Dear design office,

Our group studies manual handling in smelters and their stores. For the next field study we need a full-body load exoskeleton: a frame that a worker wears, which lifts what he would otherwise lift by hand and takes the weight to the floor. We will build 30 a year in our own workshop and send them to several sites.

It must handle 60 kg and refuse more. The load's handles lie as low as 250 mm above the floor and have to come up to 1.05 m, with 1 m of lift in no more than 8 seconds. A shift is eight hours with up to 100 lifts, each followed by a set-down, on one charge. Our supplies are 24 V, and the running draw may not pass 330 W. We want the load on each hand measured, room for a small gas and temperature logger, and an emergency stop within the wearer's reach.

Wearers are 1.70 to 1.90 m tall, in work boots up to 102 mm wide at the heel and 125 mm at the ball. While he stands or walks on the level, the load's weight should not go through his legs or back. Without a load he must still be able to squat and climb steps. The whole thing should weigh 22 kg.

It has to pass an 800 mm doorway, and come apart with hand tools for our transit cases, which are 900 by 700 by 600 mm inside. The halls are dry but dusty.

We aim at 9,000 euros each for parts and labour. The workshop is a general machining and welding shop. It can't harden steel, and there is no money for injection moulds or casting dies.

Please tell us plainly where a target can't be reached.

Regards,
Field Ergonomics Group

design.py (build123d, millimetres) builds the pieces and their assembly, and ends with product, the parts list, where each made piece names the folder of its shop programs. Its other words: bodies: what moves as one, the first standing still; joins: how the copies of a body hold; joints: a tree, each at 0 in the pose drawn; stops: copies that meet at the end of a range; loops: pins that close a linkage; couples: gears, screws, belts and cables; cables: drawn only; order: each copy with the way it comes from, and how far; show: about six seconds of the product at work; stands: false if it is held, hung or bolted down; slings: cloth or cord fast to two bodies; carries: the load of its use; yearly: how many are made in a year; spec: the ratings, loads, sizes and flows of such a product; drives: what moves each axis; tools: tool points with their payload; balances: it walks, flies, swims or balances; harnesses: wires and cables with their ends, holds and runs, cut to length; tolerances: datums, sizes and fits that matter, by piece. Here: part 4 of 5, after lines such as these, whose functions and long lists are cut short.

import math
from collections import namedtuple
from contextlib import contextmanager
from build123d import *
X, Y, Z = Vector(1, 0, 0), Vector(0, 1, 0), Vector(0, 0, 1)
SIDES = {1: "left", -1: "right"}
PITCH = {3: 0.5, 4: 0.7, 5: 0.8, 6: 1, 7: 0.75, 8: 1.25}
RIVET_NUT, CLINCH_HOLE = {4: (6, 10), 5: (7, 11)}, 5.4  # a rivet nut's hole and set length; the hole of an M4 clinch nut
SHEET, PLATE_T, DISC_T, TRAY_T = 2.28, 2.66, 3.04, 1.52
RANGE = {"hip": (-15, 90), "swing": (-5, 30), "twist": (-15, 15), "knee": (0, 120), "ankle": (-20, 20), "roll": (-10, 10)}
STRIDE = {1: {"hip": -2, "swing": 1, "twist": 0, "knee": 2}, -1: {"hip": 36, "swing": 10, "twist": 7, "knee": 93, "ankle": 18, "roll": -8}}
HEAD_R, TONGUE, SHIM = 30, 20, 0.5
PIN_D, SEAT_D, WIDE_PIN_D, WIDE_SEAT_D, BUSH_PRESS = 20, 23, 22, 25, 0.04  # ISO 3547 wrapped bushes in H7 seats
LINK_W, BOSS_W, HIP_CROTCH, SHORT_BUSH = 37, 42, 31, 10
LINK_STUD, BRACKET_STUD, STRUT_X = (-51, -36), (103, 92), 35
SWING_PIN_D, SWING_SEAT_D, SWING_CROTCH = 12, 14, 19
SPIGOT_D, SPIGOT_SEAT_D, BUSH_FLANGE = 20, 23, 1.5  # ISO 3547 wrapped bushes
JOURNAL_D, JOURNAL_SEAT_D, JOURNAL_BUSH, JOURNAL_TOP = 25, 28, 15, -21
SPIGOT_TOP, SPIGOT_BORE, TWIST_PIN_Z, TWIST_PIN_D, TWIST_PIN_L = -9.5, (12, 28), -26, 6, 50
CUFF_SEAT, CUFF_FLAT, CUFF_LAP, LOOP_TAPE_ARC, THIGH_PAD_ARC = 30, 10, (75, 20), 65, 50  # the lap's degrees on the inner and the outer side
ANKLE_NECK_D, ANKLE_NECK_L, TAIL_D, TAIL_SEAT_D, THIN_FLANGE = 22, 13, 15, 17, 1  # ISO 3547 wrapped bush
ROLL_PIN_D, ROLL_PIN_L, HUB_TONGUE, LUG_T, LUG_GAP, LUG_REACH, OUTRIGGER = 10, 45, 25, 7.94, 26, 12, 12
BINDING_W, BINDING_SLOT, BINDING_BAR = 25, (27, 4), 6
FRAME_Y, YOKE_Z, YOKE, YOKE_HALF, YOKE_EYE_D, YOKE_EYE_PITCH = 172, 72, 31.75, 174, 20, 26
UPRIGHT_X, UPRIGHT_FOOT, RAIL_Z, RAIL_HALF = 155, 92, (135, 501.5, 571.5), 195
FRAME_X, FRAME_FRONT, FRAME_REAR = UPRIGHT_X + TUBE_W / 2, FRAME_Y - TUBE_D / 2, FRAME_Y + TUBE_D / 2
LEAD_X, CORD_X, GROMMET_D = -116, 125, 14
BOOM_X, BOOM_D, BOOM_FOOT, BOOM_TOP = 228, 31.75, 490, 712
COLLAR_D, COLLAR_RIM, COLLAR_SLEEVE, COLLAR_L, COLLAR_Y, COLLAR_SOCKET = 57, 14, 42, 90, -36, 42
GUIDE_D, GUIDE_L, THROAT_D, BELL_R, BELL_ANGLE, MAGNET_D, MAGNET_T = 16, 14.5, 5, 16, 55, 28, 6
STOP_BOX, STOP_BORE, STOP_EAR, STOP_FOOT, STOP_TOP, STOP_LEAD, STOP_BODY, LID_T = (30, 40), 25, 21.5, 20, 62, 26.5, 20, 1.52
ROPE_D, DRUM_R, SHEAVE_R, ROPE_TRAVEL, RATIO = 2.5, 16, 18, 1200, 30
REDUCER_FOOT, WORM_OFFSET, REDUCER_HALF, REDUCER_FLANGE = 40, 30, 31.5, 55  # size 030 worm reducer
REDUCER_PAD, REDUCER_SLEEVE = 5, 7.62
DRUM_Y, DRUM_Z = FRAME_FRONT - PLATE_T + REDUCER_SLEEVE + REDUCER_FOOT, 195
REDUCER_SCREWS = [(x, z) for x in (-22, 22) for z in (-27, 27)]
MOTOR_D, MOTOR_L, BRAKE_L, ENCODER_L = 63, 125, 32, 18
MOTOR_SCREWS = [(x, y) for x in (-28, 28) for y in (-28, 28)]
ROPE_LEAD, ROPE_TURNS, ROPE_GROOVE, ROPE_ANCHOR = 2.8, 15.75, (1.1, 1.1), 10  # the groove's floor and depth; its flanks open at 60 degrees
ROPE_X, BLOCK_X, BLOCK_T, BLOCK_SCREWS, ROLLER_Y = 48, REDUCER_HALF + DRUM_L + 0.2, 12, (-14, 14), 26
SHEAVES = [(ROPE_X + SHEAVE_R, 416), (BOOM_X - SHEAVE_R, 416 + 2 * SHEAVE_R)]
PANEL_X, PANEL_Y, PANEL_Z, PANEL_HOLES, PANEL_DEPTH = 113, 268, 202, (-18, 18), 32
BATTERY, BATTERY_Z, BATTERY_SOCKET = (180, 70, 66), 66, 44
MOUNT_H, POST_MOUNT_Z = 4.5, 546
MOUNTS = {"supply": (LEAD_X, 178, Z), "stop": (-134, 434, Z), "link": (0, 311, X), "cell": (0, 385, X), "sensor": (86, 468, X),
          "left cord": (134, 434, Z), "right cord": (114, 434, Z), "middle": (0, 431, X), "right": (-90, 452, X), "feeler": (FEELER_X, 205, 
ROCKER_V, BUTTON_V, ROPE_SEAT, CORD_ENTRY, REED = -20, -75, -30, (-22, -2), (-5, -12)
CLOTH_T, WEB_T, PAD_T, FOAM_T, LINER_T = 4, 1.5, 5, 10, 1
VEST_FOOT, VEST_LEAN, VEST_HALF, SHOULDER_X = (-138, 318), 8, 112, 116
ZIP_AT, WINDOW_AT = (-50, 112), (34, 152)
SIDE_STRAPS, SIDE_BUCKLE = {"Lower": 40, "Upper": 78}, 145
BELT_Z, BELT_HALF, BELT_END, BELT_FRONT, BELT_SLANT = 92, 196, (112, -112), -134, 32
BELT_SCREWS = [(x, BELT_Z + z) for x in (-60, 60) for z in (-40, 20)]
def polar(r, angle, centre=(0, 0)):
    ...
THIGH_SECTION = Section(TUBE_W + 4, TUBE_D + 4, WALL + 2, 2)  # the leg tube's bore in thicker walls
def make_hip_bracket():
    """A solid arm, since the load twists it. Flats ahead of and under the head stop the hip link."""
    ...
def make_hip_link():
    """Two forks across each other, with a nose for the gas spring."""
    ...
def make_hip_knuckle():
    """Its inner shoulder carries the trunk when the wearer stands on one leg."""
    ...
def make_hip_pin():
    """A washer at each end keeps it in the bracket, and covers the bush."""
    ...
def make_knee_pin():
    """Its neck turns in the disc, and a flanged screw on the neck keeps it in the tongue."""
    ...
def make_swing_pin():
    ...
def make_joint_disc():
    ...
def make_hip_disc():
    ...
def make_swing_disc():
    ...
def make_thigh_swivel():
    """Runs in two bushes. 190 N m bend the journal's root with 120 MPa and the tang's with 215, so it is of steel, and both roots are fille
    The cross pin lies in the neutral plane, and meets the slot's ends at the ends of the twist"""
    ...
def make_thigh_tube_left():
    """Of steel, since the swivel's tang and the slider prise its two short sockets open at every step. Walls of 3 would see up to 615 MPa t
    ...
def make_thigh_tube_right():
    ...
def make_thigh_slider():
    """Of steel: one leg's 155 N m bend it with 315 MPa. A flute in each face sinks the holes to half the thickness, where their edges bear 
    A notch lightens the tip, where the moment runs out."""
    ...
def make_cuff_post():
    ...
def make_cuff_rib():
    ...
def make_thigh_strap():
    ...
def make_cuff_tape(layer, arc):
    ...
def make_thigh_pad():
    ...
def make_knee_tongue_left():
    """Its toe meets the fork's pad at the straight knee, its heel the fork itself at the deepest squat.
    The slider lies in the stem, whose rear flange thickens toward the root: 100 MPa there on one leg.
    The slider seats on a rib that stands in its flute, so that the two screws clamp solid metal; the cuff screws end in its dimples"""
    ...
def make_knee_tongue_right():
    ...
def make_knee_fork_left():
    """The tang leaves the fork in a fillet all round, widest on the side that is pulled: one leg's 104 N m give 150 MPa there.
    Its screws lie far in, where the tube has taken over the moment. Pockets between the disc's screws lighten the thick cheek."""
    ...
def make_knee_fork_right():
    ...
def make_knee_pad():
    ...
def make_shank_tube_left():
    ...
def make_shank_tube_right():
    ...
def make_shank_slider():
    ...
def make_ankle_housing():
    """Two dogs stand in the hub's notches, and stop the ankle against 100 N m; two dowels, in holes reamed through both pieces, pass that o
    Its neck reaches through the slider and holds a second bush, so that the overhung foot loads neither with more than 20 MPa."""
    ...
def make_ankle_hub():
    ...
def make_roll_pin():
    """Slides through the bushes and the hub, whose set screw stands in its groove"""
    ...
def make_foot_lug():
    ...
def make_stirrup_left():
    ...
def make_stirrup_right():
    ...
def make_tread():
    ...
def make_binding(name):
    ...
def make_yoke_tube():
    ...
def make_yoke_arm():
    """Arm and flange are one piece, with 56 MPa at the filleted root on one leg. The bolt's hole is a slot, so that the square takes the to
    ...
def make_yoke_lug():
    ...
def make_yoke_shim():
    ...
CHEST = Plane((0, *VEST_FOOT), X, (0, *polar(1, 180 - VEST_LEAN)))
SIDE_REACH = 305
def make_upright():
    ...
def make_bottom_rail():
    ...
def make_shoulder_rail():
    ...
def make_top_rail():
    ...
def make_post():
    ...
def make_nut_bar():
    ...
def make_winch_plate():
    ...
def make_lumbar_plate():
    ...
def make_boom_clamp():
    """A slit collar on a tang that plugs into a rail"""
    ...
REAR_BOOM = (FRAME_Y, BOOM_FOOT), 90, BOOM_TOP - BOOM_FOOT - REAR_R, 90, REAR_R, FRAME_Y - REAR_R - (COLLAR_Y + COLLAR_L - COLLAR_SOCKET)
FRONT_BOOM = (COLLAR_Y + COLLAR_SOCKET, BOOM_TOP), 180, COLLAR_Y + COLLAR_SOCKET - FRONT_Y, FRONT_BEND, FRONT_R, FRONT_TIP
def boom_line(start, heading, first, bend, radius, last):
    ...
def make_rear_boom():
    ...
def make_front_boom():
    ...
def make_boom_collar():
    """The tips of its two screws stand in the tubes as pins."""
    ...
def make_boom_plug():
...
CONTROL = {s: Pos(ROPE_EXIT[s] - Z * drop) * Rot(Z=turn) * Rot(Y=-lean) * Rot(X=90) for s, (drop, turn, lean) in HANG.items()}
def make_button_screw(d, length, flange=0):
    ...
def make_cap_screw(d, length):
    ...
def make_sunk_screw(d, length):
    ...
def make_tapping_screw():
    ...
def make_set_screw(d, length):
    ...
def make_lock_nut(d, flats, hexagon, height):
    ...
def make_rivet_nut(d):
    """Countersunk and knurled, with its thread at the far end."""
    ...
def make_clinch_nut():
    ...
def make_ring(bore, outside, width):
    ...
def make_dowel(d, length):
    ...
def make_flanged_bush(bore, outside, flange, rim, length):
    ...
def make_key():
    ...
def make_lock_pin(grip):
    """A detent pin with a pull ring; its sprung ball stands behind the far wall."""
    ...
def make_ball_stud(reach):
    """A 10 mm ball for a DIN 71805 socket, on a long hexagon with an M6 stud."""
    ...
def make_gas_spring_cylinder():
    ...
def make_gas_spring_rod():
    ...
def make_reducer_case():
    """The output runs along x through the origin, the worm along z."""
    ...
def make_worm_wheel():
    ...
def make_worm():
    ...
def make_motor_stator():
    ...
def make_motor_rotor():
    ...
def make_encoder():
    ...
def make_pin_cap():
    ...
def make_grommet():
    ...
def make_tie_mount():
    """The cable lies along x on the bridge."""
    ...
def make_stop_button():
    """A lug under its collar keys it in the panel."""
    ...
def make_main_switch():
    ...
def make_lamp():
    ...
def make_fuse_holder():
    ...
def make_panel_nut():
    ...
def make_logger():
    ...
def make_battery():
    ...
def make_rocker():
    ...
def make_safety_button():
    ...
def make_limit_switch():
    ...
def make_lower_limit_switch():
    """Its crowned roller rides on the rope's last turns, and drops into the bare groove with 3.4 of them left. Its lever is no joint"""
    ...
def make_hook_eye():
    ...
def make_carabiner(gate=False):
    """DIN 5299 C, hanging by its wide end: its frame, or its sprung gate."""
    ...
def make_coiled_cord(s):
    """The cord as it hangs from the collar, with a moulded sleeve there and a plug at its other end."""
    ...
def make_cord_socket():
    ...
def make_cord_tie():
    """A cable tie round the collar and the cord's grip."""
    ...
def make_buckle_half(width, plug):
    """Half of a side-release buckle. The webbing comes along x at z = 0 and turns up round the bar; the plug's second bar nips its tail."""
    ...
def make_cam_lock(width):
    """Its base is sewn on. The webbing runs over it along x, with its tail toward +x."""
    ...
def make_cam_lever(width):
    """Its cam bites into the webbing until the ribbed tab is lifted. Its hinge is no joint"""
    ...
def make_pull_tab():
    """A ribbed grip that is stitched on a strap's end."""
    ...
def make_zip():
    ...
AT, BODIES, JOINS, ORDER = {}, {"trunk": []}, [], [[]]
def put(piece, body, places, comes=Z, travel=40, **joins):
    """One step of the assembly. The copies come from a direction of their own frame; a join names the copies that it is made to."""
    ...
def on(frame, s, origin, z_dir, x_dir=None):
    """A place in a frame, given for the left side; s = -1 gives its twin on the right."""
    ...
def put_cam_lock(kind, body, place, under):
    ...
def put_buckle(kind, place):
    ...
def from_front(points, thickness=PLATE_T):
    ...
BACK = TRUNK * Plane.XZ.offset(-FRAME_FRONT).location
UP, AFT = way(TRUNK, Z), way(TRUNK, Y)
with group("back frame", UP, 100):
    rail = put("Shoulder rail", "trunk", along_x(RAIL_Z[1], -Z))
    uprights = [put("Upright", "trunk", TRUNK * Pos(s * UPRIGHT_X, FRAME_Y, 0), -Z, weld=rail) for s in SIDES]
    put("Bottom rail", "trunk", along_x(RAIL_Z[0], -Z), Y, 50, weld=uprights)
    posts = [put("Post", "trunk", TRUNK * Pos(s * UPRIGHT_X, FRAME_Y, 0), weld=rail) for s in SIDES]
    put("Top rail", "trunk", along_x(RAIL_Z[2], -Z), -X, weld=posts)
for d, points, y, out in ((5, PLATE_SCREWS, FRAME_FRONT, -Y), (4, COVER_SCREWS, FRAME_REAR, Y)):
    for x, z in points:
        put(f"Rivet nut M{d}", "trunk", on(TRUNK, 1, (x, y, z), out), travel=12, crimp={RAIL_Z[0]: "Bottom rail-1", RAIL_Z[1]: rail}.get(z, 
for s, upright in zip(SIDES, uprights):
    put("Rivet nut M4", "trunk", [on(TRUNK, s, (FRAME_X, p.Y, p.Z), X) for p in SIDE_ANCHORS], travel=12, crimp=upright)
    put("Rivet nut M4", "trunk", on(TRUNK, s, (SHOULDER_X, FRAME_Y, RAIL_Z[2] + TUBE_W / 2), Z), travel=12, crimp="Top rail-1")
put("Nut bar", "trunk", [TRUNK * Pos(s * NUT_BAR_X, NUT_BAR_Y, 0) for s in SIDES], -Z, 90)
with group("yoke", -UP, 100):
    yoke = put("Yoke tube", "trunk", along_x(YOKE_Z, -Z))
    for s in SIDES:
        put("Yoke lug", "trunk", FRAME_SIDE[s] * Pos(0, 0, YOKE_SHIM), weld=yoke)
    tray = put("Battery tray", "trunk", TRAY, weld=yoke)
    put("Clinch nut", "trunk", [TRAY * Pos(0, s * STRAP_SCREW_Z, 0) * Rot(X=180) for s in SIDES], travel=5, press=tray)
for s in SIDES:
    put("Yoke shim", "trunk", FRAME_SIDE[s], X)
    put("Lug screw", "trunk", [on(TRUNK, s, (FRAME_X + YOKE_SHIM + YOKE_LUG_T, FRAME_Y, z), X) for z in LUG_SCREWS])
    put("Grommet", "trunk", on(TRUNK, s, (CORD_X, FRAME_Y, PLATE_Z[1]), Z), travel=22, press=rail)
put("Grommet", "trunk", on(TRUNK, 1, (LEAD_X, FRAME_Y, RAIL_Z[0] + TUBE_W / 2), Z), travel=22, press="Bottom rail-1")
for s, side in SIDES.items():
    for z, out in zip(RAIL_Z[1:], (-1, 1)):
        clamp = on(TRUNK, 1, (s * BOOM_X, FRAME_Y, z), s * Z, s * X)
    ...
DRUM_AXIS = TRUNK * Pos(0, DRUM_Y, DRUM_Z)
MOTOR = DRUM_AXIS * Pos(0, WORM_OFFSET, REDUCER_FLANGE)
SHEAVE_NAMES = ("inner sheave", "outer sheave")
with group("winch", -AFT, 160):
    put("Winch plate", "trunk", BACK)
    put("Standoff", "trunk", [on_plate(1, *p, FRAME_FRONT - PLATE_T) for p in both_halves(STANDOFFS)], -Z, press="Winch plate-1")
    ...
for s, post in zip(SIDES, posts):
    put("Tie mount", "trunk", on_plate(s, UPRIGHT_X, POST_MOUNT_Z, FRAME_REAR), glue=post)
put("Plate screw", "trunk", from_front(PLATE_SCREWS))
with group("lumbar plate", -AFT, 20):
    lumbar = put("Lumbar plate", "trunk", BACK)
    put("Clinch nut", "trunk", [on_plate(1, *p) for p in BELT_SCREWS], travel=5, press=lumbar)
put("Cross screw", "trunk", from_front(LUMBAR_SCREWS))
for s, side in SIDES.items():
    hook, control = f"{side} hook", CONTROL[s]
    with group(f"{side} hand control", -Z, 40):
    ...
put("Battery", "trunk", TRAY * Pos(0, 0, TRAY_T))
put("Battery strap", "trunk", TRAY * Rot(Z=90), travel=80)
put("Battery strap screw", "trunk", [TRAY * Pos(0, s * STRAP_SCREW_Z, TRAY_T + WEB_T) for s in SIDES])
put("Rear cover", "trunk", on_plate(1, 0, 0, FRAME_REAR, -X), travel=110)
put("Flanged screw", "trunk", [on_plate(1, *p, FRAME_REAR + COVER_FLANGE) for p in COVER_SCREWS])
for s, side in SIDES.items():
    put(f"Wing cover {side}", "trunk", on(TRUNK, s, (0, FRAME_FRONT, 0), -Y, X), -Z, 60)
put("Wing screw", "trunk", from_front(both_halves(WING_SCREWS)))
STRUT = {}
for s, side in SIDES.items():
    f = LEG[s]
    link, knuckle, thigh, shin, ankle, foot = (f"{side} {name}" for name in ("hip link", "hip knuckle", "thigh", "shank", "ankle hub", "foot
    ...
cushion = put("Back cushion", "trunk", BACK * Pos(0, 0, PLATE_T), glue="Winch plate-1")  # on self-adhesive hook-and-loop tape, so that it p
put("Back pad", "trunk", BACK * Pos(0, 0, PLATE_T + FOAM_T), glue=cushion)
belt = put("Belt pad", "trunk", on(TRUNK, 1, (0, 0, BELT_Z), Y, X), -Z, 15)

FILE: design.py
put("Lumbar cushion", "trunk", BACK * Pos(0, 0, PLATE_T + PAD_T), travel=15, glue=belt)
put("Belt screw", "trunk", from_front(BELT_SCREWS, PLATE_T + PAD_T))
vest = put("Vest", "trunk", TRUNK * Rot(Z=90), Z, 30)
BIB = TRUNK * CHEST.location
socket_half, plug_half = put_buckle("Belt", on(TRUNK, 1, (0, BELT_FRONT, BELT_Z), -Y, X))
put_cam_lock("Wide", "trunk", on(TRUNK, -1, (*on_belt(BELT_LOCK, PAD_T / 2), BELT_Z), Vector(*polar(1, BELT_SLANT - 90)), Vector(*polar(1, BELT_SLANT))), belt)
put("Belt strap left", "trunk", on(TRUNK, 1, (0, 0, BELT_Z), Y, X), "threaded", sew=belt, tie=plug_half)
put("Belt strap right", "trunk", on(TRUNK, -1, (0, 0, BELT_Z), Y, X), "threaded", sew=socket_half)
put("Vest hem", "trunk", BIB * Pos(0, 0, CLOTH_T / 2), travel=10, sew=vest)
for s, side in SIDES.items():
    put(f"Hip flap {side}", "trunk", on(TRUNK, s, (0, 0, BELT_Z - s * 26), Y, X), "tied", sew=belt)  # laid on and sewn
    chest = BIB * Pos(s * CHEST_STRAP_X, 0, CLOTH_T / 2) * Rot(Z=-s * CHEST_STRAP_SLANT)
    put("Chest strap", "trunk", chest, travel=10, sew=vest)
    put("Piping", "trunk", chest * Pos(s * 20.3, HEM + 3, 1.25) * Rot(X=-90), -Y, 10, sew=vest)
    put_cam_lock("Wide", "trunk", BIB * Pos(s * SHOULDER_X, NECKLINE, CLOTH_T / 2) * Rot(Z=-90), vest)
    put("Strap keeper", "trunk", BIB * Pos(s * SHOULDER_X, KEEPER_V, CLOTH_T / 2), travel=10, sew=vest)
    put("Shoulder strap", "trunk", TRUNK * Pos(s * SHOULDER_X, 0, 0) * Rot(Z=90), "threaded")
    anchors = [on(TRUNK, s, (SHOULDER_X, FRAME_Y, RAIL_TOP + WEB_T), Z)]
    wing = put("Vest wing", "trunk", on(BIB, s, (0, WING_V, 0), Z), -Z, 10, sew=vest)
    for level, v in SIDE_STRAPS.items():
        socket_half, plug_half = put_buckle("Side", on(BIB, s, (FRAME_X + WEB_T / 2, v, -SIDE_BUCKLE), X))
        put(f"{level} side strap {side}", "trunk", on(BIB, s, (0, v, 0), Z), "threaded", sew=wing, tie=plug_half)
        put("Anchor strap", "trunk", on(BIB, s, (0, v, 0), Z), "threaded", sew=socket_half)
        anchors.append(on(BIB, s, (FRAME_X + WEB_T, v, -SIDE_REACH), X))
    for anchor in anchors:
        put("Strap washer", "trunk", anchor)
        put("Strap screw", "trunk", anchor * Pos(0, 0, 1.2))
put("Zip", "trunk", BIB * Pos(*ZIP_AT, CLOTH_T / 2), sew=vest)
put("Zip frame", "trunk", BIB * Pos(*ZIP_AT, CLOTH_T / 2), sew=vest)
put("Window frame", "trunk", BIB * Pos(*WINDOW_AT, CLOTH_T / 2 + 0.5), sew=put("Pocket window", "trunk", BIB * Pos(*WINDOW_AT, CLOTH_T / 2), sew=vest))


def copies(piece, places):
    return [place * piece for place in places]


if __name__ == "__main__":
    assembly = Compound(children=[
        *copies(make_upright(), AT["Upright"]),  # Upright
        *copies(make_bottom_rail(), AT["Bottom rail"]),  # Bottom rail
        *copies(make_shoulder_rail(), AT["Shoulder rail"]),  # Shoulder rail
        *copies(make_top_rail(), AT["Top rail"]),  # Top rail
        *copies(make_post(), AT["Post"]),  # Post
        *copies(make_boom_clamp(), AT["Boom clamp"]),  # Boom clamp
        *copies(make_rear_boom(), AT["Rear boom"]),  # Rear boom
        *copies(make_front_boom(), AT["Front boom"]),  # Front boom
        *copies(make_boom_collar(), AT["Boom collar"]),  # Boom collar
        *copies(make_thigh_tube_left(), AT["Thigh tube left"]),  # Thigh tube left
        *copies(make_thigh_tube_right(), AT["Thigh tube right"]),  # Thigh tube right
        *copies(make_shank_tube_left(), AT["Shank tube left"]),  # Shank tube left
        *copies(make_shank_tube_right(), AT["Shank tube right"]),  # Shank tube right
        *copies(make_control_body(), AT["Control body"]),  # Control body
        *copies(make_drum_left(), AT["Drum left"]),  # Drum left
        *copies(make_drum_right(), AT["Drum right"]),  # Drum right
        *copies(make_bearing_block(), AT["Bearing block"]),  # Bearing block
        *copies(make_sheave_stud(), AT["Sheave stud"]),  # Sheave stud
        *copies(make_hip_bracket(), AT["Hip bracket"]),  # Hip bracket
        *copies(make_hip_link(), AT["Hip link"]),  # Hip link
        *copies(make_hip_knuckle(), AT["Hip knuckle"]),  # Hip knuckle
        *copies(make_thigh_swivel(), AT["Thigh swivel"]),  # Thigh swivel
        *copies(make_knee_tongue_left(), AT["Knee tongue left"]),  # Knee tongue left
        *copies(make_knee_tongue_right(), AT["Knee tongue right"]),  # Knee tongue right
        *copies(make_knee_fork_left(), AT["Knee fork left"]),  # Knee fork left
        *copies(make_knee_fork_right(), AT["Knee fork right"]),  # Knee fork right
        *copies(make_nut_bar(), AT["Nut bar"]),  # Nut bar
        *copies(make_thigh_slider(), AT["Thigh slider"]),  # Thigh slider
        *copies(make_shank_slider(), AT["Shank slider"]),  # Shank slider
        *copies(make_ankle_housing(), AT["Ankle housing"]),  # Ankle housing
        *copies(make_ankle_hub(), AT["Ankle hub"]),  # Ankle hub
        *copies(make_winch_plate(), AT["Winch plate"]),  # Winch plate
        *copies(make_lumbar_plate(), AT["Lumbar plate"]),  # Lumbar plate
        *copies(make_switch_bracket(), AT["Switch bracket"]),  # Switch bracket
        *copies(make_feeler_bracket(), AT["Feeler bracket"]),  # Feeler bracket
        *copies(make_battery_tray(), AT["Battery tray"]),  # Battery tray
        *copies(make_control_front(), AT["Control front"]),  # Control front
        *copies(make_control_back(), AT["Control back"]),  # Control back

        *copies(make_joint_disc(), AT["Joint disc"]),  # Joint disc
        *copies(make_hip_disc(), AT["Hip disc"]),  # Hip disc
        *copies(make_swing_disc(), AT["Swing disc"]),  # Swing disc
        *copies(make_yoke_tube(), AT["Yoke tube"]),  # Yoke tube
        *copies(make_yoke_lug(), AT["Yoke lug"]),  # Yoke lug
        *copies(make_yoke_shim(), AT["Yoke shim"]),  # Yoke shim
        *copies(make_yoke_arm(), AT["Yoke arm"]),  # Yoke arm
        *copies(make_stirrup_left(), AT["Stirrup left"]),  # Stirrup left
        *copies(make_stirrup_right(), AT["Stirrup right"]),  # Stirrup right
        *copies(make_foot_lug(), AT["Foot lug"]),  # Foot lug
        *copies(make_hip_pin(), AT["Hip pin"]),  # Hip pin
        *copies(make_knee_pin(), AT["Knee pin"]),  # Knee pin
        *copies(make_swing_pin(), AT["Swing pin"]),  # Swing pin
        *copies(make_roll_pin(), AT["Roll pin"]),  # Roll pin
        *copies(make_drum_shaft(), AT["Drum shaft"]),  # Drum shaft
        *copies(make_rope_keeper(), AT["Rope keeper"]),  # Rope keeper
        *copies(make_rope_guide(), AT["Rope guide"]),  # Rope guide
        *copies(make_boom_plug(), AT["Boom plug"]),  # Boom plug
        *copies(make_sheave(), AT["Sheave"]),  # Sheave
        *copies(make_cuff_post(), AT["Cuff post"]),  # Cuff post
        *copies(make_cuff_rib(), AT["Cuff rib"]),  # Cuff rib
        *copies(make_wing_cover_left(), AT["Wing cover left"]),  # Wing cover left
        *copies(make_wing_cover_right(), AT["Wing cover right"]),  # Wing cover right
        *copies(make_stop_housing(), AT["Stop housing"]),  # Stop housing
        *copies(make_stop_lid(), AT["Stop lid"]),  # Stop lid
        *copies(make_cord_box(), AT["Cord box"]),  # Cord box
        *copies(make_rear_cover(), AT["Rear cover"]),  # Rear cover
        *copies(make_pocket_window(), AT["Pocket window"]),  # Pocket window
        *copies(make_knee_pad(), AT["Knee pad"]),  # Knee pad
        *copies(make_tread(), AT["Tread"]),  # Tread
        *copies(make_reducer_pad(), AT["Reducer pad"]),  # Reducer pad
        *copies(make_boom_buffer(), AT["Boom buffer"]),  # Boom buffer
        *copies(make_vest(), AT["Vest"]),  # Vest
        *copies(make_vest_wing(), AT["Vest wing"]),  # Vest wing
        *copies(make_vest_hem(), AT["Vest hem"]),  # Vest hem
        *copies(make_back_pad(), AT["Back pad"]),  # Back pad
        *copies(make_belt_pad(), AT["Belt pad"]),  # Belt pad
        *copies(make_back_cushion(), AT["Back cushion"]),  # Back cushion
        *copies(make_lumbar_cushion(), AT["Lumbar cushion"]),  # Lumbar cushion
        *copies(make_thigh_pad(), AT["Thigh pad"]),  # Thigh pad
        *copies(make_thigh_strap(), AT["Thigh strap"]),  # Thigh strap
        *copies(make_binding("Instep"), AT["Instep strap"]),  # Instep strap
        *copies(make_binding("Heel"), AT["Heel strap"]),  # Heel strap
        *copies(make_binding("Toe"), AT["Toe strap"]),  # Toe strap
        *copies(make_battery_strap(), AT["Battery strap"]),  # Battery strap
        *copies(make_shoulder_strap(), AT["Shoulder strap"]),  # Shoulder strap
        *copies(make_strap_keeper(), AT["Strap keeper"]),  # Strap keeper
        *copies(make_chest_strap(), AT["Chest strap"]),  # Chest strap
        *copies(make_belt_strap(1), AT["Belt strap left"]),  # Belt strap left
        *copies(make_belt_strap(-1), AT["Belt strap right"]),  # Belt strap right
        *copies(make_side_strap("Lower side strap left"), AT["Lower side strap left"]),  # Lower side strap left
        *copies(make_side_strap("Upper side strap left"), AT["Upper side strap left"]),  # Upper side strap left
        *copies(make_side_strap("Lower side strap right"), AT["Lower side strap right"]),  # Lower side strap right
        *copies(make_side_strap("Upper side strap right"), AT["Upper side strap right"]),  # Upper side strap right
        *copies(make_anchor_strap(), AT["Anchor strap"]),  # Anchor strap
        *copies(make_hip_flap_left(), AT["Hip flap left"]),  # Hip flap left
        *copies(make_hip_flap_right(), AT["Hip flap right"]),  # Hip flap right
        *copies(make_zip_frame(), AT["Zip frame"]),  # Zip frame
        *copies(make_window_frame(), AT["Window frame"]),  # Window frame
        *copies(make_board(), AT["Control board"]),  # Control board
        *copies(make_board(), AT["Driver board"]),  # Driver board
        *copies(make_button_screw(3, 8), AT["Disc screw"]),  # Disc screw
        *copies(make_button_screw(3, 8), AT["Board screw"]),  # Board screw
        *copies(make_button_screw(4, 8), AT["Cover screw"]),  # Cover screw
        *copies(make_button_screw(5, 8), AT["Collar screw"]),  # Collar screw
        *copies(make_button_screw(5, 16), AT["Plate screw"]),  # Plate screw
        *copies(make_button_screw(5, 20), AT["Boom foot screw"]),  # Boom foot screw
        *copies(make_button_screw(5, 12), AT["Cross screw"]),  # Cross screw
        *copies(make_button_screw(6, 12), AT["Tube screw"]),  # Tube screw
        *copies(make_button_screw(6, 14), AT["Stem screw"]),  # Stem screw
        *copies(make_button_screw(6, 12, 13.6), AT["Knee screw"]),  # Knee screw
        *copies(make_button_screw(4, 25), AT["Box screw"]),  # Box screw
        *copies(make_button_screw(3, 20), AT["Feeler screw"]),  # Feeler screw
        *copies(make_lock_nut(3, 5.5, 2.4, 4), AT["Feeler nut"]),  # Feeler nut
        *copies(make_set_screw(5, 10), AT["Roll set screw"]),  # Roll set screw
        *copies(make_button_screw(6, 12), AT["Pin screw with thread lock"]),  # Pin screw with thread lock
        *copies(make_button_screw(6, 16, 13.6), AT["Reducer screw"]),  # Reducer screw
        *copies(make_button_screw(6, 16, 13.6), AT["Thigh strap screw"]),  # Thigh strap screw
        *copies(make_button_screw(8, 20), AT["Lug screw"]),  # Lug screw
        *copies(make_cap_screw(6, 20), AT["Cap screw"]),  # Cap screw
        *copies(make_cap_screw(6, 25), AT["Flange screw"]),  # Flange screw
        *copies(make_button_screw(5, 20), AT["Ankle screw"]),  # Ankle screw
        *copies(make_sunk_screw(6, 30), AT["Cuff screw"]),  # Cuff screw
        *copies(make_tapping_screw(), AT["Wing screw"]),  # Wing screw
        *copies(make_tapping_screw(), AT["Lid screw"]),  # Lid screw
        *copies(make_button_screw(4, 6, 9.4), AT["Battery strap screw"]),  # Battery strap screw
        *copies(make_button_screw(4, 12, 9.4), AT["Flanged screw"]),  # Flanged screw
        *copies(make_button_screw(4, 16, 9.4), AT["Strap screw"]),  # Strap screw
        *copies(make_button_screw(4, 10, 9.4), AT["Belt screw"]),  # Belt screw
        *copies(make_rivet_nut(4), AT["Rivet nut M4"]),  # Rivet nut M4
        *copies(make_rivet_nut(5), AT["Rivet nut M5"]),  # Rivet nut M5
        *copies(make_clinch_nut(), AT["Clinch nut"]),  # Clinch nut
        *copies(make_ring(3, 4.2, 10), AT["Standoff"]),  # Standoff
        *copies(make_ring(6.4, 12, 1.6), AT["Washer"]),  # Washer
        *copies(make_ring(5.3, 15, 1.2), AT["Stem washer"]),  # Stem washer
        *copies(make_ring(6.4, 25, 1.5), AT["Ankle washer"]),  # Ankle washer
        *copies(make_ring(6.4, 25, 1.5), AT["Hip washer"]),  # Hip washer
        *copies(make_ring(6.4, 25, 1.5), AT["Cuff washer"]),  # Cuff washer
        *copies(make_ring(4.3, 20, 1.2), AT["Strap washer"]),  # Strap washer
        *copies(make_ring(PIN_D + 0.2, 28, SHIM), AT["Joint shim"]),  # Joint shim
        *copies(make_ring(WIDE_PIN_D + 0.2, 32, SHIM), AT["Wide shim"]),  # Wide shim
        *copies(make_pin_cap(), AT["Pin cap"]),  # Pin cap
        *copies(make_dowel(TWIST_PIN_D, TWIST_PIN_L), AT["Twist pin"]),  # Twist pin
        *copies(make_dowel(5, 20), AT["Ankle dowel"]),  # Ankle dowel
        *copies(make_dowel(6, 60), AT["Roller axle"]),  # Roller axle
        *copies(make_key(), AT["Shaft key"]),  # Shaft key
        *copies(make_ring(17.7, 28, 8), AT["Drum bearing outer ring"]),  # Drum bearing outer ring
        *copies(make_ring(12, 17.6, 8), AT["Drum bearing inner ring"]),  # Drum bearing inner ring
        *copies(make_ring(15.7, 26, 8), AT["Sheave bearing outer ring"]),  # Sheave bearing outer ring
        *copies(make_ring(10, 15.6, 8), AT["Sheave bearing inner ring"]),  # Sheave bearing inner ring
        *copies(make_flanged_bush(SWING_PIN_D + 0.02, SWING_SEAT_D, 20, THIN_FLANGE, 16), AT["Swing bush"]),  # Swing bush
        *copies(make_flanged_bush(JOURNAL_D + 0.03, JOURNAL_SEAT_D, 35, BUSH_FLANGE, JOURNAL_BUSH), AT["Twist bush"]),  # Twist bush
        *copies(make_flanged_bush(SPIGOT_D + 0.03, SPIGOT_SEAT_D, 30, BUSH_FLANGE, 10), AT["Ankle bush"]),  # Ankle bush
        *copies(make_flanged_bush(TAIL_D + 0.02, TAIL_SEAT_D, 23, THIN_FLANGE, 11), AT["Tail bush"]),  # Tail bush
        *copies(make_ring(ROLL_PIN_D + 0.02, ROLL_PIN_D + 2 + BUSH_PRESS, 8), AT["Roll bush"]),  # Roll bush
        *copies(make_ring(WIDE_PIN_D + 0.03, WIDE_SEAT_D + BUSH_PRESS, SHORT_BUSH), AT["Joint bush"]),  # Joint bush
        *copies(make_ring(PIN_D + 0.03, SEAT_D + BUSH_PRESS, SHORT_BUSH), AT["Short bush"]),  # Short bush
        *copies(make_lock_pin(THIGH_SECTION.w), AT["Thigh lock pin"]),  # Thigh lock pin
        *copies(make_button_screw(8, 45), AT["Yoke bolt"]),  # Yoke bolt
        *copies(make_lock_nut(8, 13, 6.8, 9.2), AT["Yoke nut"]),  # Yoke nut
        *copies(make_gas_spring_cylinder(), AT["Gas spring cylinder"]),  # Gas spring cylinder
        *copies(make_gas_spring_rod(), AT["Gas spring rod"]),  # Gas spring rod
        *copies(make_ball_stud(STRUT_X - TONGUE / 2), AT["Long ball stud"]),  # Long ball stud
        *copies(make_ball_stud(STRUT_X - LINK_W / 2), AT["Short ball stud"]),  # Short ball stud
        *copies(make_reducer_case(), AT["Reducer case"]),  # Reducer case
        *copies(make_worm_wheel(), AT["Worm wheel"]),  # Worm wheel
        *copies(make_worm(), AT["Worm"]),  # Worm
        *copies(make_motor_stator(), AT["Motor stator"]),  # Motor stator
        *copies(make_motor_rotor(), AT["Motor rotor"]),  # Motor rotor
        *copies(make_ring(9.1, 56, BRAKE_L), AT["Motor brake"]),  # Motor brake
        *copies(make_encoder(), AT["Motor encoder"]),  # Motor encoder
        *copies(make_ring(6.1, 20, 46), AT["Pinch roller"]),  # Pinch roller
        *copies(make_sheave_stud(), AT["Load cell"]),  # Load cell
        *copies(make_battery(), AT["Battery"]),  # Battery
        *copies(make_stop_button(), AT["Stop button"]),  # Stop button
        *copies(make_main_switch(), AT["Main switch"]),  # Main switch
        *copies(make_fuse_holder(), AT["Fuse holder"]),  # Fuse holder
        *copies(make_lamp(), AT["Warning lamp"]),  # Warning lamp
        *copies(make_panel_nut(), AT["Panel nut"]),  # Panel nut
        *copies(make_logger(), AT["Sensor computer"]),  # Sensor computer
        *copies(make_rocker(), AT["Hoist rocker"]),  # Hoist rocker
        *copies(make_safety_button(), AT["Safety button"]),  # Safety button
        *copies(make_limit_switch(), AT["Limit switch"]),  # Limit switch
        *copies(make_lower_limit_switch(), AT["Lower limit switch"]),  # Lower limit switch
        *copies(make_ring(GUIDE_D + 0.5, MAGNET_D, MAGNET_T), AT["Limit magnet"]),  # Limit magnet
        *copies(make_ring(ROPE_D, 8, 12), AT["Rope stop"]),  # Rope stop
        *copies(make_hook_eye(), AT["Hook eye"]),  # Hook eye
        *copies(make_carabiner(), AT["Carabiner"]),  # Carabiner
        *copies(make_coiled_cord(1), AT["Coiled cord left"]),  # Coiled cord left
        *copies(make_coiled_cord(-1), AT["Coiled cord right"]),  # Coiled cord right
        *copies(make_cord_tie(), AT["Cord tie"]),  # Cord tie
        *copies(make_buckle_half(38, plug=False), AT["Belt buckle socket"]),  # Belt buckle socket
        *copies(make_buckle_half(38, plug=True), AT["Belt buckle plug"]),  # Belt buckle plug
        *copies(make_buckle_half(25, plug=False), AT["Side buckle socket"]),  # Side buckle socket
        *copies(make_buckle_half(25, plug=True), AT["Side buckle plug"]),  # Side buckle plug
        *copies(make_cam_lock(38), AT["Wide cam lock"]),  # Wide cam lock
        *copies(make_cam_lever(38), AT["Wide cam lever"]),  # Wide cam lever
        *copies(make_cam_lock(BINDING_W), AT["Narrow cam lock"]),  # Narrow cam lock
        *copies(make_cam_lever(BINDING_W), AT["Narrow cam lever"]),  # Narrow cam lever
        *copies(make_zip(), AT["Zip"]),  # Zip
        *copies(make_dowel(2.5, NECKLINE - HEM - 15), AT["Piping"]),  # Piping
        *copies(make_pull_tab(), AT["Pull tab"]),  # Pull tab
        *copies(make_cuff_tape(0, LOOP_TAPE_ARC), AT["Loop tape"]),  # Loop tape
        *copies(make_cuff_tape(1, CUFF_LAP[1]), AT["Hook tape"]),  # Hook tape
        *copies(make_grommet(), AT["Grommet"]),  # Grommet
        *copies(make_carabiner(gate=True), AT["Carabiner gate"]),  # Carabiner gate
        *copies(make_tie_mount(), AT["Tie mount"]),  # Tie mount
        *copies(make_cord_socket(), AT["Cord socket"]),  # Cord socket
        *copies(make_ring(6.2, 8, REDUCER_SLEEVE), AT["Reducer sleeve"]),  # Reducer sleeve
    ])


# ---- The product

def made(material, finish, *names):
    return {name: {"folder": name.lower().replace(" ", "_"), "material": material, "finish": finish} for name in names}


def bought(name, finish=None, material=None, grams=None, threads=None):
    return {key: value for key, value in {"bought": name, "finish": finish, "material": material, "grams": grams, "threads": threads}.items() if value}


def thread(d, pitch, start, end, male=True, at=(0, 0, 0), along=Z):
    return {"male": male, "d": d, "pitch": pitch, "from": Vector(at) + along * start, "to": Vector(at) + along * end}


def flanged_screw(d, length):
    return bought(f"flanged button screw ISO 7380-2 M{d}x{length}", "blackened steel", "steel", round(d * d * (length + 2.4 * d) / 190, 1), [thread(d, PITCH[d], 0, -length)])


def rivet_nut(d):
    return bought(f"countersunk knurled rivet nut M{d} for walls of 1.5 to 3.5", "zinc steel", "steel", 0.3 * d, [thread(d, PITCH[d], -5.2, -RIVET_NUT[d][1], False)])


ALUMINIUM, HARD_ALUMINIUM, SHEET_ALUMINIUM = "aluminium 6061-T6", "aluminium 7075-T6", "aluminium 5052-H32"
STEEL, ALLOY_STEEL, STAINLESS, BLACK, ANODISED = "structural steel S355", "alloy steel 42CrMo4", "stainless steel 304", "#2a2a2e paint", "#2a2a2e anodised"
GAS_SPRING = "gas spring 15/6, 60 mm stroke, 300 N, with ball joints"
REDUCER = "worm reducer size 030, 30:1, sealed, 14 mm hollow shaft"
MOTOR_UNIT = "DC motor 24 V 250 W 3000 rpm, suppressed, with spring-applied brake 1 N m and encoder"
REDUCER_THREADS = [*(thread(6, 1, 0, 12, False, (x, -REDUCER_FOOT, z), Y) for x, z in REDUCER_SCREWS),
                   *(thread(5, 0.8, 0, -8, False, (x, WORM_OFFSET + y, REDUCER_FLANGE)) for x, y in MOTOR_SCREWS)]
LOAD_CELL_THREADS = [thread(h.d, PITCH[h.d], 0, h.depth, False, h.at, h.along) for h in SHEAVE_STUD[1]]

# Screws, ball studs and hook eyes go in with medium thread lock, except those of the plastic covers and the boards
PIECES = {
    **made(ALUMINIUM, BLACK, "Upright", "Bottom rail", "Shoulder rail", "Top rail", "Post", "Rear boom", "Front boom"),
    **made(ALUMINIUM, ANODISED, "Boom clamp", "Boom collar", "Shank tube left", "Shank tube right", "Control body", "Winch plate"),
    **made(ALUMINIUM, "aluminium", "Drum left", "Drum right", "Bearing block", "Sheave", "Sheave stud", "Boom plug", "Rope guide"),
    **made(HARD_ALUMINIUM, ANODISED, "Hip bracket", "Hip link", "Hip knuckle", "Yoke arm", "Knee tongue left", "Knee tongue right", "Knee fork left", "Knee fork right"),
    **made(HARD_ALUMINIUM, "aluminium", "Nut bar", "Shank slider", "Ankle housing", "Ankle hub"),
    **made(SHEET_ALUMINIUM, ANODISED, "Lumbar plate", "Switch bracket", "Feeler bracket", "Yoke shim"),
    **made(SHEET_ALUMINIUM, "#eeea86 paint", "Joint disc", "Hip disc", "Swing disc", "Stop lid"),
    **made(HARD_ALUMINIUM, "#eeea86 paint", "Cuff post", "Cuff rib"),
    **made(STEEL, BLACK, "Yoke tube", "Yoke lug", "Battery tray", "Stirrup left", "Stirrup right", "Foot lug"),
    **made(STAINLESS, BLACK, "Control front", "Control back"),
    **made(ALLOY_STEEL, "blackened steel", "Hip pin", "Knee pin", "Swing pin", "Roll pin", "Drum shaft", "Thigh swivel"),
    **made(ALLOY_STEEL, "zinc steel", "Thigh slider"),
    **made(ALLOY_STEEL, BLACK, "Thigh tube left", "Thigh tube right"),
    **made(STAINLESS, "stainless steel", "Rope keeper"),
    **made("PETG", "black plastic", "Wing cover left", "Wing cover right", "Stop housing", "Cord box"),
    **made("ABS", "black plastic", "Rear cover"),
    **made("PET", "clear", "Pocket window"),
    **made("rubber NBR", "black rubber", "Knee pad", "Tread", "Reducer pad", "Boom buffer"),
    **made("foam", "#2b2d31 fabric", "Back cushion", "Lumbar cushion", "Thigh pad"),  # closed-cell EVA, sold with a knitted face
    **made("fabric", "#2b2d31 fabric", "Vest", "Vest wing", "Back pad", "Belt pad", "Thigh strap", "Instep strap", "Heel strap", "Toe strap", "Battery strap"),
    **made("fabric", "#4b4a52 fabric", "Shoulder strap", "Chest strap", *TAILS, "Anchor strap", "Strap keeper", "Vest hem", "Hip flap left", "Hip flap right"),
    **made("fabric", "#d5f2b8 fabric", "Zip frame", "Window frame"),
    **made("FR4", "green plastic", "Control board", "Driver board"),
    "Disc screw": bought("ISO7380 M3x8", "blackened steel"),
    "Board screw": bought("ISO7380 M3x8"),
    "Cover screw": bought("ISO7380 M4x8", "stainless steel"),
    "Collar screw": bought("ISO7380 M5x8", "blackened steel"),
    "Plate screw": bought("ISO7380 M5x16", "blackened steel"),
    "Boom foot screw": bought("ISO7380 M5x20", "blackened steel"),
    "Cross screw": bought("ISO7380 M5x12", "blackened steel"),
    "Tube screw": bought("ISO7380 M6x12", "zinc steel"),
    "Stem screw": bought("ISO7380 M6x14", "zinc steel"),
    "Knee screw": flanged_screw(6, 12),
    "Box screw": bought("ISO7380 M4x25", "stainless steel"),
    "Feeler screw": bought("ISO7380 M3x20"),
    "Feeler nut": bought("ISO10511 M3"),
    "Roll set screw": bought("ISO4026 M5x10"),
    "Pin screw with thread lock": bought("ISO7380 M6x12", "blackened steel"),
    "Reducer screw": flanged_screw(6, 16),
    "Thigh strap screw": flanged_screw(6, 16),
    "Lug screw": bought("ISO7380 M8x20"),
    "Cap screw": bought("ISO4762 M6x20"),
    "Flange screw": bought("ISO4762 M6x25"),
    "Ankle screw": bought("ISO7380 M5x20", "zinc steel"),
    "Cuff screw": bought("ISO10642 M6x30", "zinc steel"),
    "Wing screw": bought("TAPPING 2.9x9.5"),
    "Lid screw": bought("TAPPING 2.9x9.5"),
    "Battery strap screw": flanged_screw(4, 6),
    "Belt screw": flanged_screw(4, 10),
    "Flanged screw": flanged_screw(4, 12),
    "Strap screw": flanged_screw(4, 16),
    "Rivet nut M4": rivet_nut(4),
    "Rivet nut M5": rivet_nut(5),
    "Clinch nut": bought("CLINCH M4"),
    "Standoff": bought("STANDOFF M3x10"),
    "Washer": bought("ISO7089 M6"),
    "Stem washer": bought("wide washer ISO 7093 M5", "stainless steel", "stainless steel", 1.5),
    "Ankle washer": bought("fender washer 6.4 x 25 x 1.5", "stainless steel", "stainless steel", 5.4),
    "Hip washer": bought("fender washer 6.4 x 25 x 1.5", "stainless steel", "stainless steel", 5.4),
    "Cuff washer": bought("fender washer 6.4 x 25 x 1.5", "stainless steel", "stainless steel", 5.4),
    "Strap washer": bought("fender washer 4.3 x 20 x 1.2", "blackened steel", "steel", 2.8),
    "Joint shim": bought("nylon thrust washer 20 x 28 x 0.5", "black plastic", "nylon", 0.2),
    "Wide shim": bought("nylon thrust washer 22 x 32 x 0.5", "black plastic", "nylon", 0.2),
    "Pin cap": bought("blanking plug for a 12 mm hole", "black plastic", "LDPE", 0.7),
    "Twist pin": bought("hardened dowel pin ISO 8734 A 6 x 50", "blackened steel", "hardened steel", 11),
    "Ankle dowel": bought("hardened dowel pin ISO 8734 A 5 x 20", "steel", "hardened steel", 3),
    "Roller axle": bought("ISO2338 6x60"),
    "Shaft key": bought("parallel key DIN 6885 A 5 x 5 x 32", "steel", "steel", 6),
    "Drum bearing outer ring": bought("BEARING 6001"),
    "Drum bearing inner ring": bought("BEARING 6001"),
    "Sheave bearing outer ring": bought("BEARING 6000"),
    "Sheave bearing inner ring": bought("BEARING 6000"),
    "Swing bush": bought("PTFE-lined flanged bush 12 x 14 x 17", "bronze", "bronze", 7),
    "Twist bush": bought("PTFE-lined flanged bush 25 x 28 x 16.5", "bronze", "bronze", 20),
    "Ankle bush": bought("PTFE-lined flanged bush 20 x 23 x 11.5", "bronze", "bronze", 12),
    "Tail bush": bought("PTFE-lined flanged bush 15 x 17 x 12", "bronze", "bronze", 5.5),
    "Roll bush": bought("PTFE-lined bush 10 x 12 x 8", "bronze", "bronze", 2.1),
    "Joint bush": bought("PTFE-lined bush 22 x 25 x 10", "bronze", "bronze", 8.2),
    "Short bush": bought("PTFE-lined bush 20 x 23 x 10", "bronze", "bronze", 7.5),
    "Thigh lock pin": bought("ball detent pin 8 x 23 with ring", "stainless steel", "stainless steel", 18),
    "Yoke bolt": bought("ISO7380 M8x45"),
    "Yoke nut": bought("ISO7040 M8"),
    "Gas spring cylinder": bought(GAS_SPRING, BLACK, "steel", 62),
    "Gas spring rod": bought(GAS_SPRING, "chrome", "steel", 36),
    "Long ball stud": bought(GAS_SPRING, "zinc steel", "steel", 17, [thread(6, 1, 0, -10)]),
    "Short ball stud": bought(GAS_SPRING, "zinc steel", "steel", 11, [thread(6, 1, 0, -10)]),
    "Reducer case": bought(REDUCER, "grey paint", "aluminium", 780, REDUCER_THREADS),
    "Worm wheel": bought(REDUCER, "bronze", "bronze", 300),
    "Worm": bought(REDUCER, "steel", "steel", 120),
    "Motor stator": bought(MOTOR_UNIT, BLACK, "steel", 900),
    "Motor rotor": bought(MOTOR_UNIT, "copper", "steel", 550),
    "Motor brake": bought(MOTOR_UNIT, "zinc steel", "steel", 300),
    "Motor encoder": bought(MOTOR_UNIT, "black plastic", "plastic", 25),
    "Pinch roller": bought("sponge rubber roller 20 x 46 on a 6 mm sleeve", "black rubber", "rubber", 7.5),
    "Load cell": bought("radial force load cell 1 kN, 2 mV/V, with a 10 mm journal", "stainless steel", "stainless steel", 60, LOAD_CELL_THREADS),
    "Battery": bought("lithium-ion battery 24 V 10 Ah, 25 A, with protection board, thermistor and charging socket", "black plastic", "plastic", 1350),
    "Stop button": bought("emergency stop button 16 mm, latching, keyed, short sealed body with a potted lead, NC 30 V 2 A", "red plastic", "plastic", 20, [thread(16, 1, 0, -12)]),
    "Main switch": bought("latching push switch 16 mm, 28 V 20 A", "black plastic", "plastic", 30, [thread(16, 1, 0, -12)]),
    "Fuse holder": bought("panel fuse holder with slow fuse 32 V 15 A", "black plastic", "plastic", 15, [thread(16, 1, 0, -12)]),
    "Warning lamp": bought("LED panel indicator 16 mm, domed, 5 V 0.5 W", "#f09a1c plastic", "plastic", 15, [thread(16, 1, 0, -12)]),
    "Panel nut": bought("panel nut M16 x 1", "nickel", "brass", 3, [thread(16, 1, 0, 3, False)]),
    "Sensor computer": bought("logging computer with SO2, chlorine and temperature sensors, 5 V 1.5 W", "grey plastic", "plastic", 70),
    "Hoist rocker": bought("rocker switch (on)-off-(on) 30 V 1 A", "black plastic", "plastic", 7),
    "Safety button": bought("sealed push button 7 mm, momentary, 30 V 0.5 A", "black plastic", "plastic", 3, [thread(7, PITCH[7], 0, -7)]),
    "Limit switch": bought("reed switch, potted, normally closed, opens at 3 mT, 30 V 0.2 A", "black plastic", "plastic", 0.5),
    "Lower limit switch": bought("sealed microswitch V3 with a short roller lever and a lead, normally open, gold contacts 30 V 0.1 A", "black plastic", "plastic", 12),
    "Limit magnet": bought("ring magnet 28 x 16.5 x 6, N42", "nickel", "neodymium", 18),
    "Rope stop": bought("stop sleeve 8 x 12 for 2.5 mm fibre rope", "copper", "copper", 5),
    "Hook eye": bought("long eye bolt M6", "stainless steel", "stainless steel", 18, [thread(6, 1, 0, -12)]),
    "Carabiner": bought("carabiner DIN 5299 C 7 x 80, 180 kg", "stainless steel", "stainless steel", 41),
    "Coiled cord left": bought("coiled cord, left, PUR 4 x 0.14 with a moulded latching plug and strain relief, 370 mm closed, stretches to 1.5 m", "black rubber", "rubber", 95),
    "Coiled cord right": bought("coiled cord, right, PUR 4 x 0.14 with a moulded latching plug and strain relief, 370 mm closed, stretches to 1.5 m", "black rubber", "rubber", 95),
    "Cord tie": bought("cable tie 4.8 x 200", "black plastic", "nylon", 1),
    **{f"{kind} buckle {half}": bought(f"side-release buckle for {width} mm webbing", "#26272b plastic", "acetal", grams)
       for kind, width, grams in (("Belt", 38, 11), ("Side", 25, 4)) for half in ("socket", "plug")},
    **{f"{kind} cam {part}": bought(f"sew-on cam buckle for {width} mm webbing", finish, "acetal", width / 10)
       for kind, width in (("Wide", 38), ("Narrow", BINDING_W)) for part, finish in (("lock", "black plastic"), ("lever", "#4b4a52 plastic"))},
    "Loop tape": bought("sew-on hook-and-loop tape 50 mm", "black fabric", "fabric", 3),
    "Hook tape": bought("sew-on hook-and-loop tape 50 mm", "black fabric", "fabric", 2.5),
    "Pull tab": bought("ribbed sew-on pull tab for 25 mm webbing", "grey plastic", "TPU", 1.3),
    "Piping": bought("reflective piping 2.5 mm", "white fabric", "fabric", 0.6),
    "Grommet": bought("sleeve grommet 9 x 19 for a 14 mm hole", "black rubber", "rubber", 2),
    "Carabiner gate": bought("carabiner DIN 5299 C 7 x 80, 180 kg", "stainless steel", "stainless steel", 10),
    "Tie mount": bought("self-adhesive cable tie mount 19 x 19", "black plastic", "nylon", 0.8),
    "Cord socket": bought("snap-in panel connector, 4 pins, keyed and latching, 60 V 2 A", "black plastic", "nylon", 1.5),
    "Reducer sleeve": bought("spacer sleeve 6.2 x 8 x 7.62", "zinc steel", "steel", 1.3),
    "Zip": bought("zip 170 mm", "#3d4a2c plastic", "nylon", 4),
}

AXES = {"hip": "hip flexion", "swing": "hip swing", "twist": "thigh twist", "knee": "knee", "ankle": "ankle flexion", "roll": "ankle roll"}
JOINTS, STOPS, LOOPS, COUPLES, ROPES = [], [], [], [], []
DRUM_TURN = math.degrees(ROPE_TRAVEL / DRUM_R)

for n, (s, side) in enumerate(SIDES.items(), 1):
    parent = "trunk"
    for key, moves, axis, *stops in (("hip", "hip link", -X, ("Hip bracket", "Hip link")), ("swing", "hip knuckle", -s * Y, ("Hip link", "Hip knuckle")),
                                     ("twist", "thigh", s * Z, ("Twist pin", "Thigh swivel")),
                                     ("knee", "shank", X, (f"Knee tongue {side}", "Knee pad"), (f"Knee tongue {side}", f"Knee fork {side}")),
                                     ("ankle", "ankle hub", -X, ("Ankle housing", "Ankle hub")), ("roll", "foot", -s * Y, ("Ankle hub", f"Stirrup {side}"))):
        name, ends = AXES[key], [round(end - STRIDE[s][key], 2) for end in RANGE[key]]
        JOINTS.append({"name": f"{side} {name}", "type": "hinge", "on": parent, "moves": f"{side} {moves}", "at": LEG[s][key].position, "axis": way(LEG[s][key], axis),
                       "range": ends, "holds_by": "hand"})
        STOPS += [{"joint": f"{side} {name}", "at": end, "between": [f"{piece}-{1 if piece.endswith(side) else n}" for piece in stop]} for end, stop in zip(ends, 2 * stops)]
        parent = f"{side} {moves}"
    top, low = STRUT[s]
    hip_axis, length = way(LEG[s]["pelvis"], X), (low - top).length
    JOINTS += [{"name": f"{side} spring pivot", "type": "hinge", "on": "trunk", "moves": f"{side} spring cylinder", "at": top, "axis": hip_axis},
               {"name": f"{side} spring stroke", "type": "slide", "on": f"{side} spring cylinder", "moves": f"{side} spring rod", "at": low, "axis": (low - top).normalized(),
                "range": [142 - length, 202 - length]},
               {"name": f"{side} rope", "type": "cord", "on": "trunk", "moves": f"{side} hook", "at": ROPE_EXIT[s], "axis": -Z, "range": [0, ROPE_TRAVEL]},
               {"name": f"{side} pinch roller", "type": "hinge", "on": "trunk", "moves": f"{side} pinch roller", "at": spot(DRUM_AXIS, s * KEY_X[2], ROLLER_Y, 0), "axis": way(TRUNK, X)}]
    LOOPS.append({"between": [f"{side} spring rod", f"{side} hip link"], "at": low, "axis": hip_axis})
    COUPLES.append({"follows": f"{side} rope", "drive": "winch", "ratio": ROPE_TRAVEL / DRUM_TURN, "drum": f"Drum {side}-1"})
    for (x, z), name in zip(SHEAVES, SHEAVE_NAMES):
        JOINTS.append({"name": f"{side} {name}", "type": "hinge", "on": "trunk", "moves": f"{side} {name}", "at": spot(TRUNK, s * x, FRAME_Y, z), "axis": AFT})

    # The rope, 2.5 mm braided UHMWPE (breaks at 5.7 kN), is limp enough for an empty hook to draw it out. It is knotted behind the drum's flange and the stop sleeve,
    # and runs over two sheaves and through a Bowden sheath, lined with filled PTFE, between the boom's plugs
    def in_trunk(point, direction, body="trunk"):
        return [body, spot(TRUNK, s * point.X, point.Y, point.Z), way(TRUNK, (s * direction.X, direction.Y, direction.Z))]

    turns = [in_trunk(Vector(REDUCER_HALF + FIRST_TURN - k * ROPE_LEAD / 4, *polar(DRUM_R, 90 - 90 * k, (DRUM_Y, DRUM_Z))), Vector(0, *polar(1, -90 * k)), "drum")
             for k in range(round(4 * ROPE_TURNS) + 1)]
    (inner_x, inner_z), (outer_x, outer_z) = SHEAVES
    sheath = [in_trunk(line @ t + X * BOOM_X, line % t) for line in (boom_line(*REAR_BOOM), boom_line(*FRONT_BOOM)) for t in (0.02 + 0.096 * k for k in range(11))]
    fall = [["trunk", *turns[-1][1:]], *(in_trunk(Vector(x, FRAME_Y, z), d) for x, z, d in (
        (ROPE_X, inner_z, Z), (inner_x, inner_z + SHEAVE_R, X), (outer_x, inner_z + SHEAVE_R, X), (BOOM_X, outer_z, Z)))]
    ROPES += [{"d": ROPE_D, "finish": "white fabric", "through": turns}, {"d": 7, "finish": "black plastic", "through": sheath},
              {"d": ROPE_D, "finish": "white fabric", "through": fall + sheath + [["trunk", ROPE_EXIT[s], -Z], [f"{side} hook", CONTROL[s].position, way(CONTROL[s], -Y)],
                                                                                     [f"{side} hook", spot(CONTROL[s], 0, ROPE_SEAT - 12, 0), way(CONTROL[s], -Y)]]}]
JOINTS += [{"name": "winch", "type": "hinge", "on": "trunk", "moves": "drum", "at": DRUM_AXIS.position, "axis": way(TRUNK, -X), "range": [0, DRUM_TURN]},
           {"name": "winch rotor", "type": "hinge", "on": "trunk", "moves": "rotor", "at": MOTOR.position, "axis": UP}]
COUPLES.append({"follows": "winch rotor", "drive": "winch", "ratio": RATIO, "between": ["Worm-1", "Worm wheel-1"], "unit": True})

# ---- Wiring

LINK_NETS = ["+5V", "GND", "VOLTS", "CURRENT", "PWM_A", "PWM_B", "LOWER", "LIFT", "RELEASE", "HELD"]
ENCODER_NETS, LOGGER_NETS, FEELER_NETS = ["+5V", "GND", "ENC_A", "ENC_B", "GND"], ["+5V", "GND", "TXD"], ["DOWN", "DOWN_OK"]


def cell_nets(side):
    return ["+5V", "GND", f"{side}_CELL_N", f"{side}_CELL_P"]


def hand_nets(side):
    return [f"{side}_{line}" for line in ("FEED", "UP", "DOWN", "CLEAR")]


def via(*point):
    return spot(TRUNK, *point)


def socket(board, ref, **words):
    return {"board": f"{board} board-1", "ref": ref, **words}


def terminal(copy, by, at, out, row, frame=TRUNK, **words):
    return {"on": copy, "by": by, "at": spot(frame, *at), "out": way(frame, out), "row": way(frame, row), **words}


def panel_terminal(piece, by):
    return terminal(f"{piece}-1", by, (0, 0, -PANEL_DEPTH), -Z, X, AT[piece][0], pitch=8)


def tied(mount, d):
    """A bundle of that size on a tie mount."""
    x, z, along = MOUNTS[mount]
    return {"tie": f"Tie mount-{list(MOUNTS).index(mount) + 1}", "at": via(x, FRAME_FRONT + MOUNT_H + d / 2, z), "along": way(TRUNK, along)}


COLOURS = ("red", "blue", "white", "green", "yellow", "brown", "orange", "violet", "grey", "pink")


def lead(name, start, end, run, nets, size, amps, cover=None, d=None, **holds):
    """One run, pin to pin: loose wires of that size under a cover, or a cable of diameter d. The first two pins carry the amps."""
    cores = [[net, str(pin), str(pin), "black" if net == "GND" else COLOURS[pin - 1], amps if pin < 3 else 0.01] for pin, net in enumerate(nets, 1)]
    harness = {"name": name, "after": "Battery-1", "ends": {"a": start, "b": end}, "holds": holds, "runs": [{"via": ["a", *run, "b"]} | ({"cover": cover} if cover else {})]}
    if d:
        return harness | {"cables": [{"kind": size, "d": d, "from": "a", "to": "b", "cores": cores}]}
    return harness | {"wires": [[net, f"a.{a}", f"b.{b}", f"{size} {colour}", load] for net, a, b, colour, load in cores]}


# +24V: battery, 15 A slow fuse, main switch, driver board J1; 13 A at the motor's rating. The motor hangs on J2, behind a 30 A contactor and a transistor bridge.
# AUX, 24 V behind a 1.5 A fuse: the 5 V converter, and the stop button on J3, which feeds the contactor's coil and the brake (J4, 0.46 A).
# +5V, 1 A, through the link (driver J5 to control J1): load cells J2 and J3, hand controls J4 and J5, encoder J6, sensor computer J7, lamp J8, lower limit J10.
# Contactor, brake and bridge are gated by wire: they work only while a rocker and its safety button are held, upward only while both reeds are closed, and downward only while
# the lower limit is. A reed opens 8 before the end of the rope's way, and the brake, switched off through a clamp, stops the hooks in 7.
# The controller zeroes its count on the reeds and slows toward both ends. It stops the winch above 60 kg (with lamp and sounder), and when a load cell finds its rope slack;
# if it hangs, a watchdog resets it, which closes the brake.
AMPS, HAND_CABLE_D, STOP_CABLE_D = 13, 3.9, 3.8


def on_boom(copy, line, s, bend, round_tube, d):
    """A cable tied to a boom: so far along its bend, and so far round the tube from the bend's outside."""
    start, heading, first, _, radius, _ = line
    out, across = polar((BOOM_D + d) / 2 + 0.2, round_tube)
    at = polar(radius + out, heading - 90 + bend, polar(radius, heading + 90, polar(first, heading, start)))
    return {"tie": copy, "at": via(s * (BOOM_X + across), *at), "along": way(TRUNK, (0, *polar(1, heading + bend)))}


HARNESSES = [
    {"name": "Supply", "after": "Battery-1",
     "ends": {"battery": terminal("Battery-1", "XT60", (BATTERY[0] / 2 + 2, 0, BATTERY_SOCKET), X, Y, AT["Battery"][0], fitted_in_place=True),
              "fuse": panel_terminal("Fuse holder", "spade 6.3"), "switch": panel_terminal("Main switch", "spade 6.3"), "driver": socket("Driver", "J1", keyed="male on the board")},
     "holds": {"grommet": {"by": "Grommet-3", "at": via(LEAD_X, FRAME_Y, RAIL_Z[0]), "along": UP},
               "tie": tied("supply", 6.4), "low": {"at": via(LEAD_X, 168, 203), "along": way(TRUNK, (0, 0.6, 0.8))}},
     "runs": [["battery", 130, via(-135, 222, 70), via(-124, 192, 98), "grommet", 44, "tie", 28, "low"],
              ["low", 68, via(-112, 200, 204), "fuse"], ["low", 65, via(-111, 198, 222), "switch"], ["low", 105, via(-119, 205, 234), via(-122, 214, 252), "driver"]],
     "wires": [[net, start, end, f"AWG14 silicone {colour}", AMPS] for net, start, end, colour in (
         ("BATTERY", "battery.2", "fuse.1", "red"), ("FUSED", "fuse.2", "switch.1", "red"), ("+24V", "switch.2", "driver.2", "red"), ("GND", "battery.1", "driver.1", "black"))]},
    lead("Motor lead", terminal("Motor stator-1", "lead", (-MOTOR_D / 2, 0, MOTOR_L - 14), -X, Z, MOTOR, pitch=5), socket("Driver", "J2", keyed="female on the board"),
         [140, via(-105, 226, 342)], ["MOTOR_A", "MOTOR_B"], "AWG14 silicone", AMPS, "twisted"),
    lead("Brake lead", terminal("Motor brake-1", "lead", (-28, 0, MOTOR_L + BRAKE_L / 2), -X, Z, MOTOR, pitch=2), socket("Driver", "J4", keyed="lead too short for the lamp's socket"),
         [105, via(-70, 204, 372)], ["SAFE", "RELEASE_COIL"], "AWG22", 0.46, "twisted"),
    lead("Encoder lead", terminal("Motor encoder-1", "lead", (20, 0, MOTOR_L + BRAKE_L + ENCODER_L / 2), X, Z, MOTOR), socket("Control", "J6"),
         [140, via(78, 222, 384)], ENCODER_NETS[:4], "4x0.08 screened cable", 0.03, d=3),
    lead("Stop loop", terminal("Stop button-1", "lead", (0, 0, -STOP_BODY), -Z, X, AT["Stop button"][0]), socket("Driver", "J3", fitted_in_place=True),
         [96, spot(AT["Stop housing"][0], 0, STOP_EAR - 6, STOP_LEAD), "tip", 75, "front", 135, via(24 - BOOM_X, COLLAR_Y + 8, BOOM_TOP - 24), "collar", 95, "high", 80, "low", 130, via(-185, 198, 592), "post",
          160, via(-CORD_X, FRAME_Y + 2.1, 515), via(-CORD_X, FRAME_Y + 2.1, 488), "tie", 148, via(-132, 184, 385)], ["AUX", "SAFE"], "2x0.25 cable", 0.5, d=STOP_CABLE_D,
         tip=on_boom("Front boom-2", FRONT_BOOM, -1, 45, 180, STOP_CABLE_D), front=on_boom("Front boom-2", FRONT_BOOM, -1, 10, 215, STOP_CABLE_D),
         high=on_boom("Rear boom-2", REAR_BOOM, -1, 62, 270, STOP_CABLE_D), low=on_boom("Rear boom-2", REAR_BOOM, -1, 24, 300, STOP_CABLE_D), tie=tied("stop", STOP_CABLE_D),
         collar={"tie": "Boom collar-2", "at": via(COLLAR_SLEEVE / 2 + STOP_CABLE_D / 2 + 0.2 - BOOM_X, COLLAR_Y + 64, BOOM_TOP), "along": AFT},
         post={"tie": "Top rail-1", "at": via(-140, FRAME_REAR + STOP_CABLE_D / 2 + 0.2, RAIL_Z[2]), "along": way(TRUNK, X)}),
    lead("Lamp lead", panel_terminal("Warning lamp", "spade 2.8"), socket("Control", "J8", keyed="lead too short for the brake's socket"), [75, via(114, 198, 240)], ["+5V", "LAMP"], "AWG24", 0.1, "twisted"),
    lead("Link", socket("Control", "J1"), socket("Driver", "J5"), [105, via(50, 192, 311), "tie", 105, via(-50, 192, 311)], LINK_NETS, "AWG26", 0.5, "braid", tie=tied("link", 4.8)),
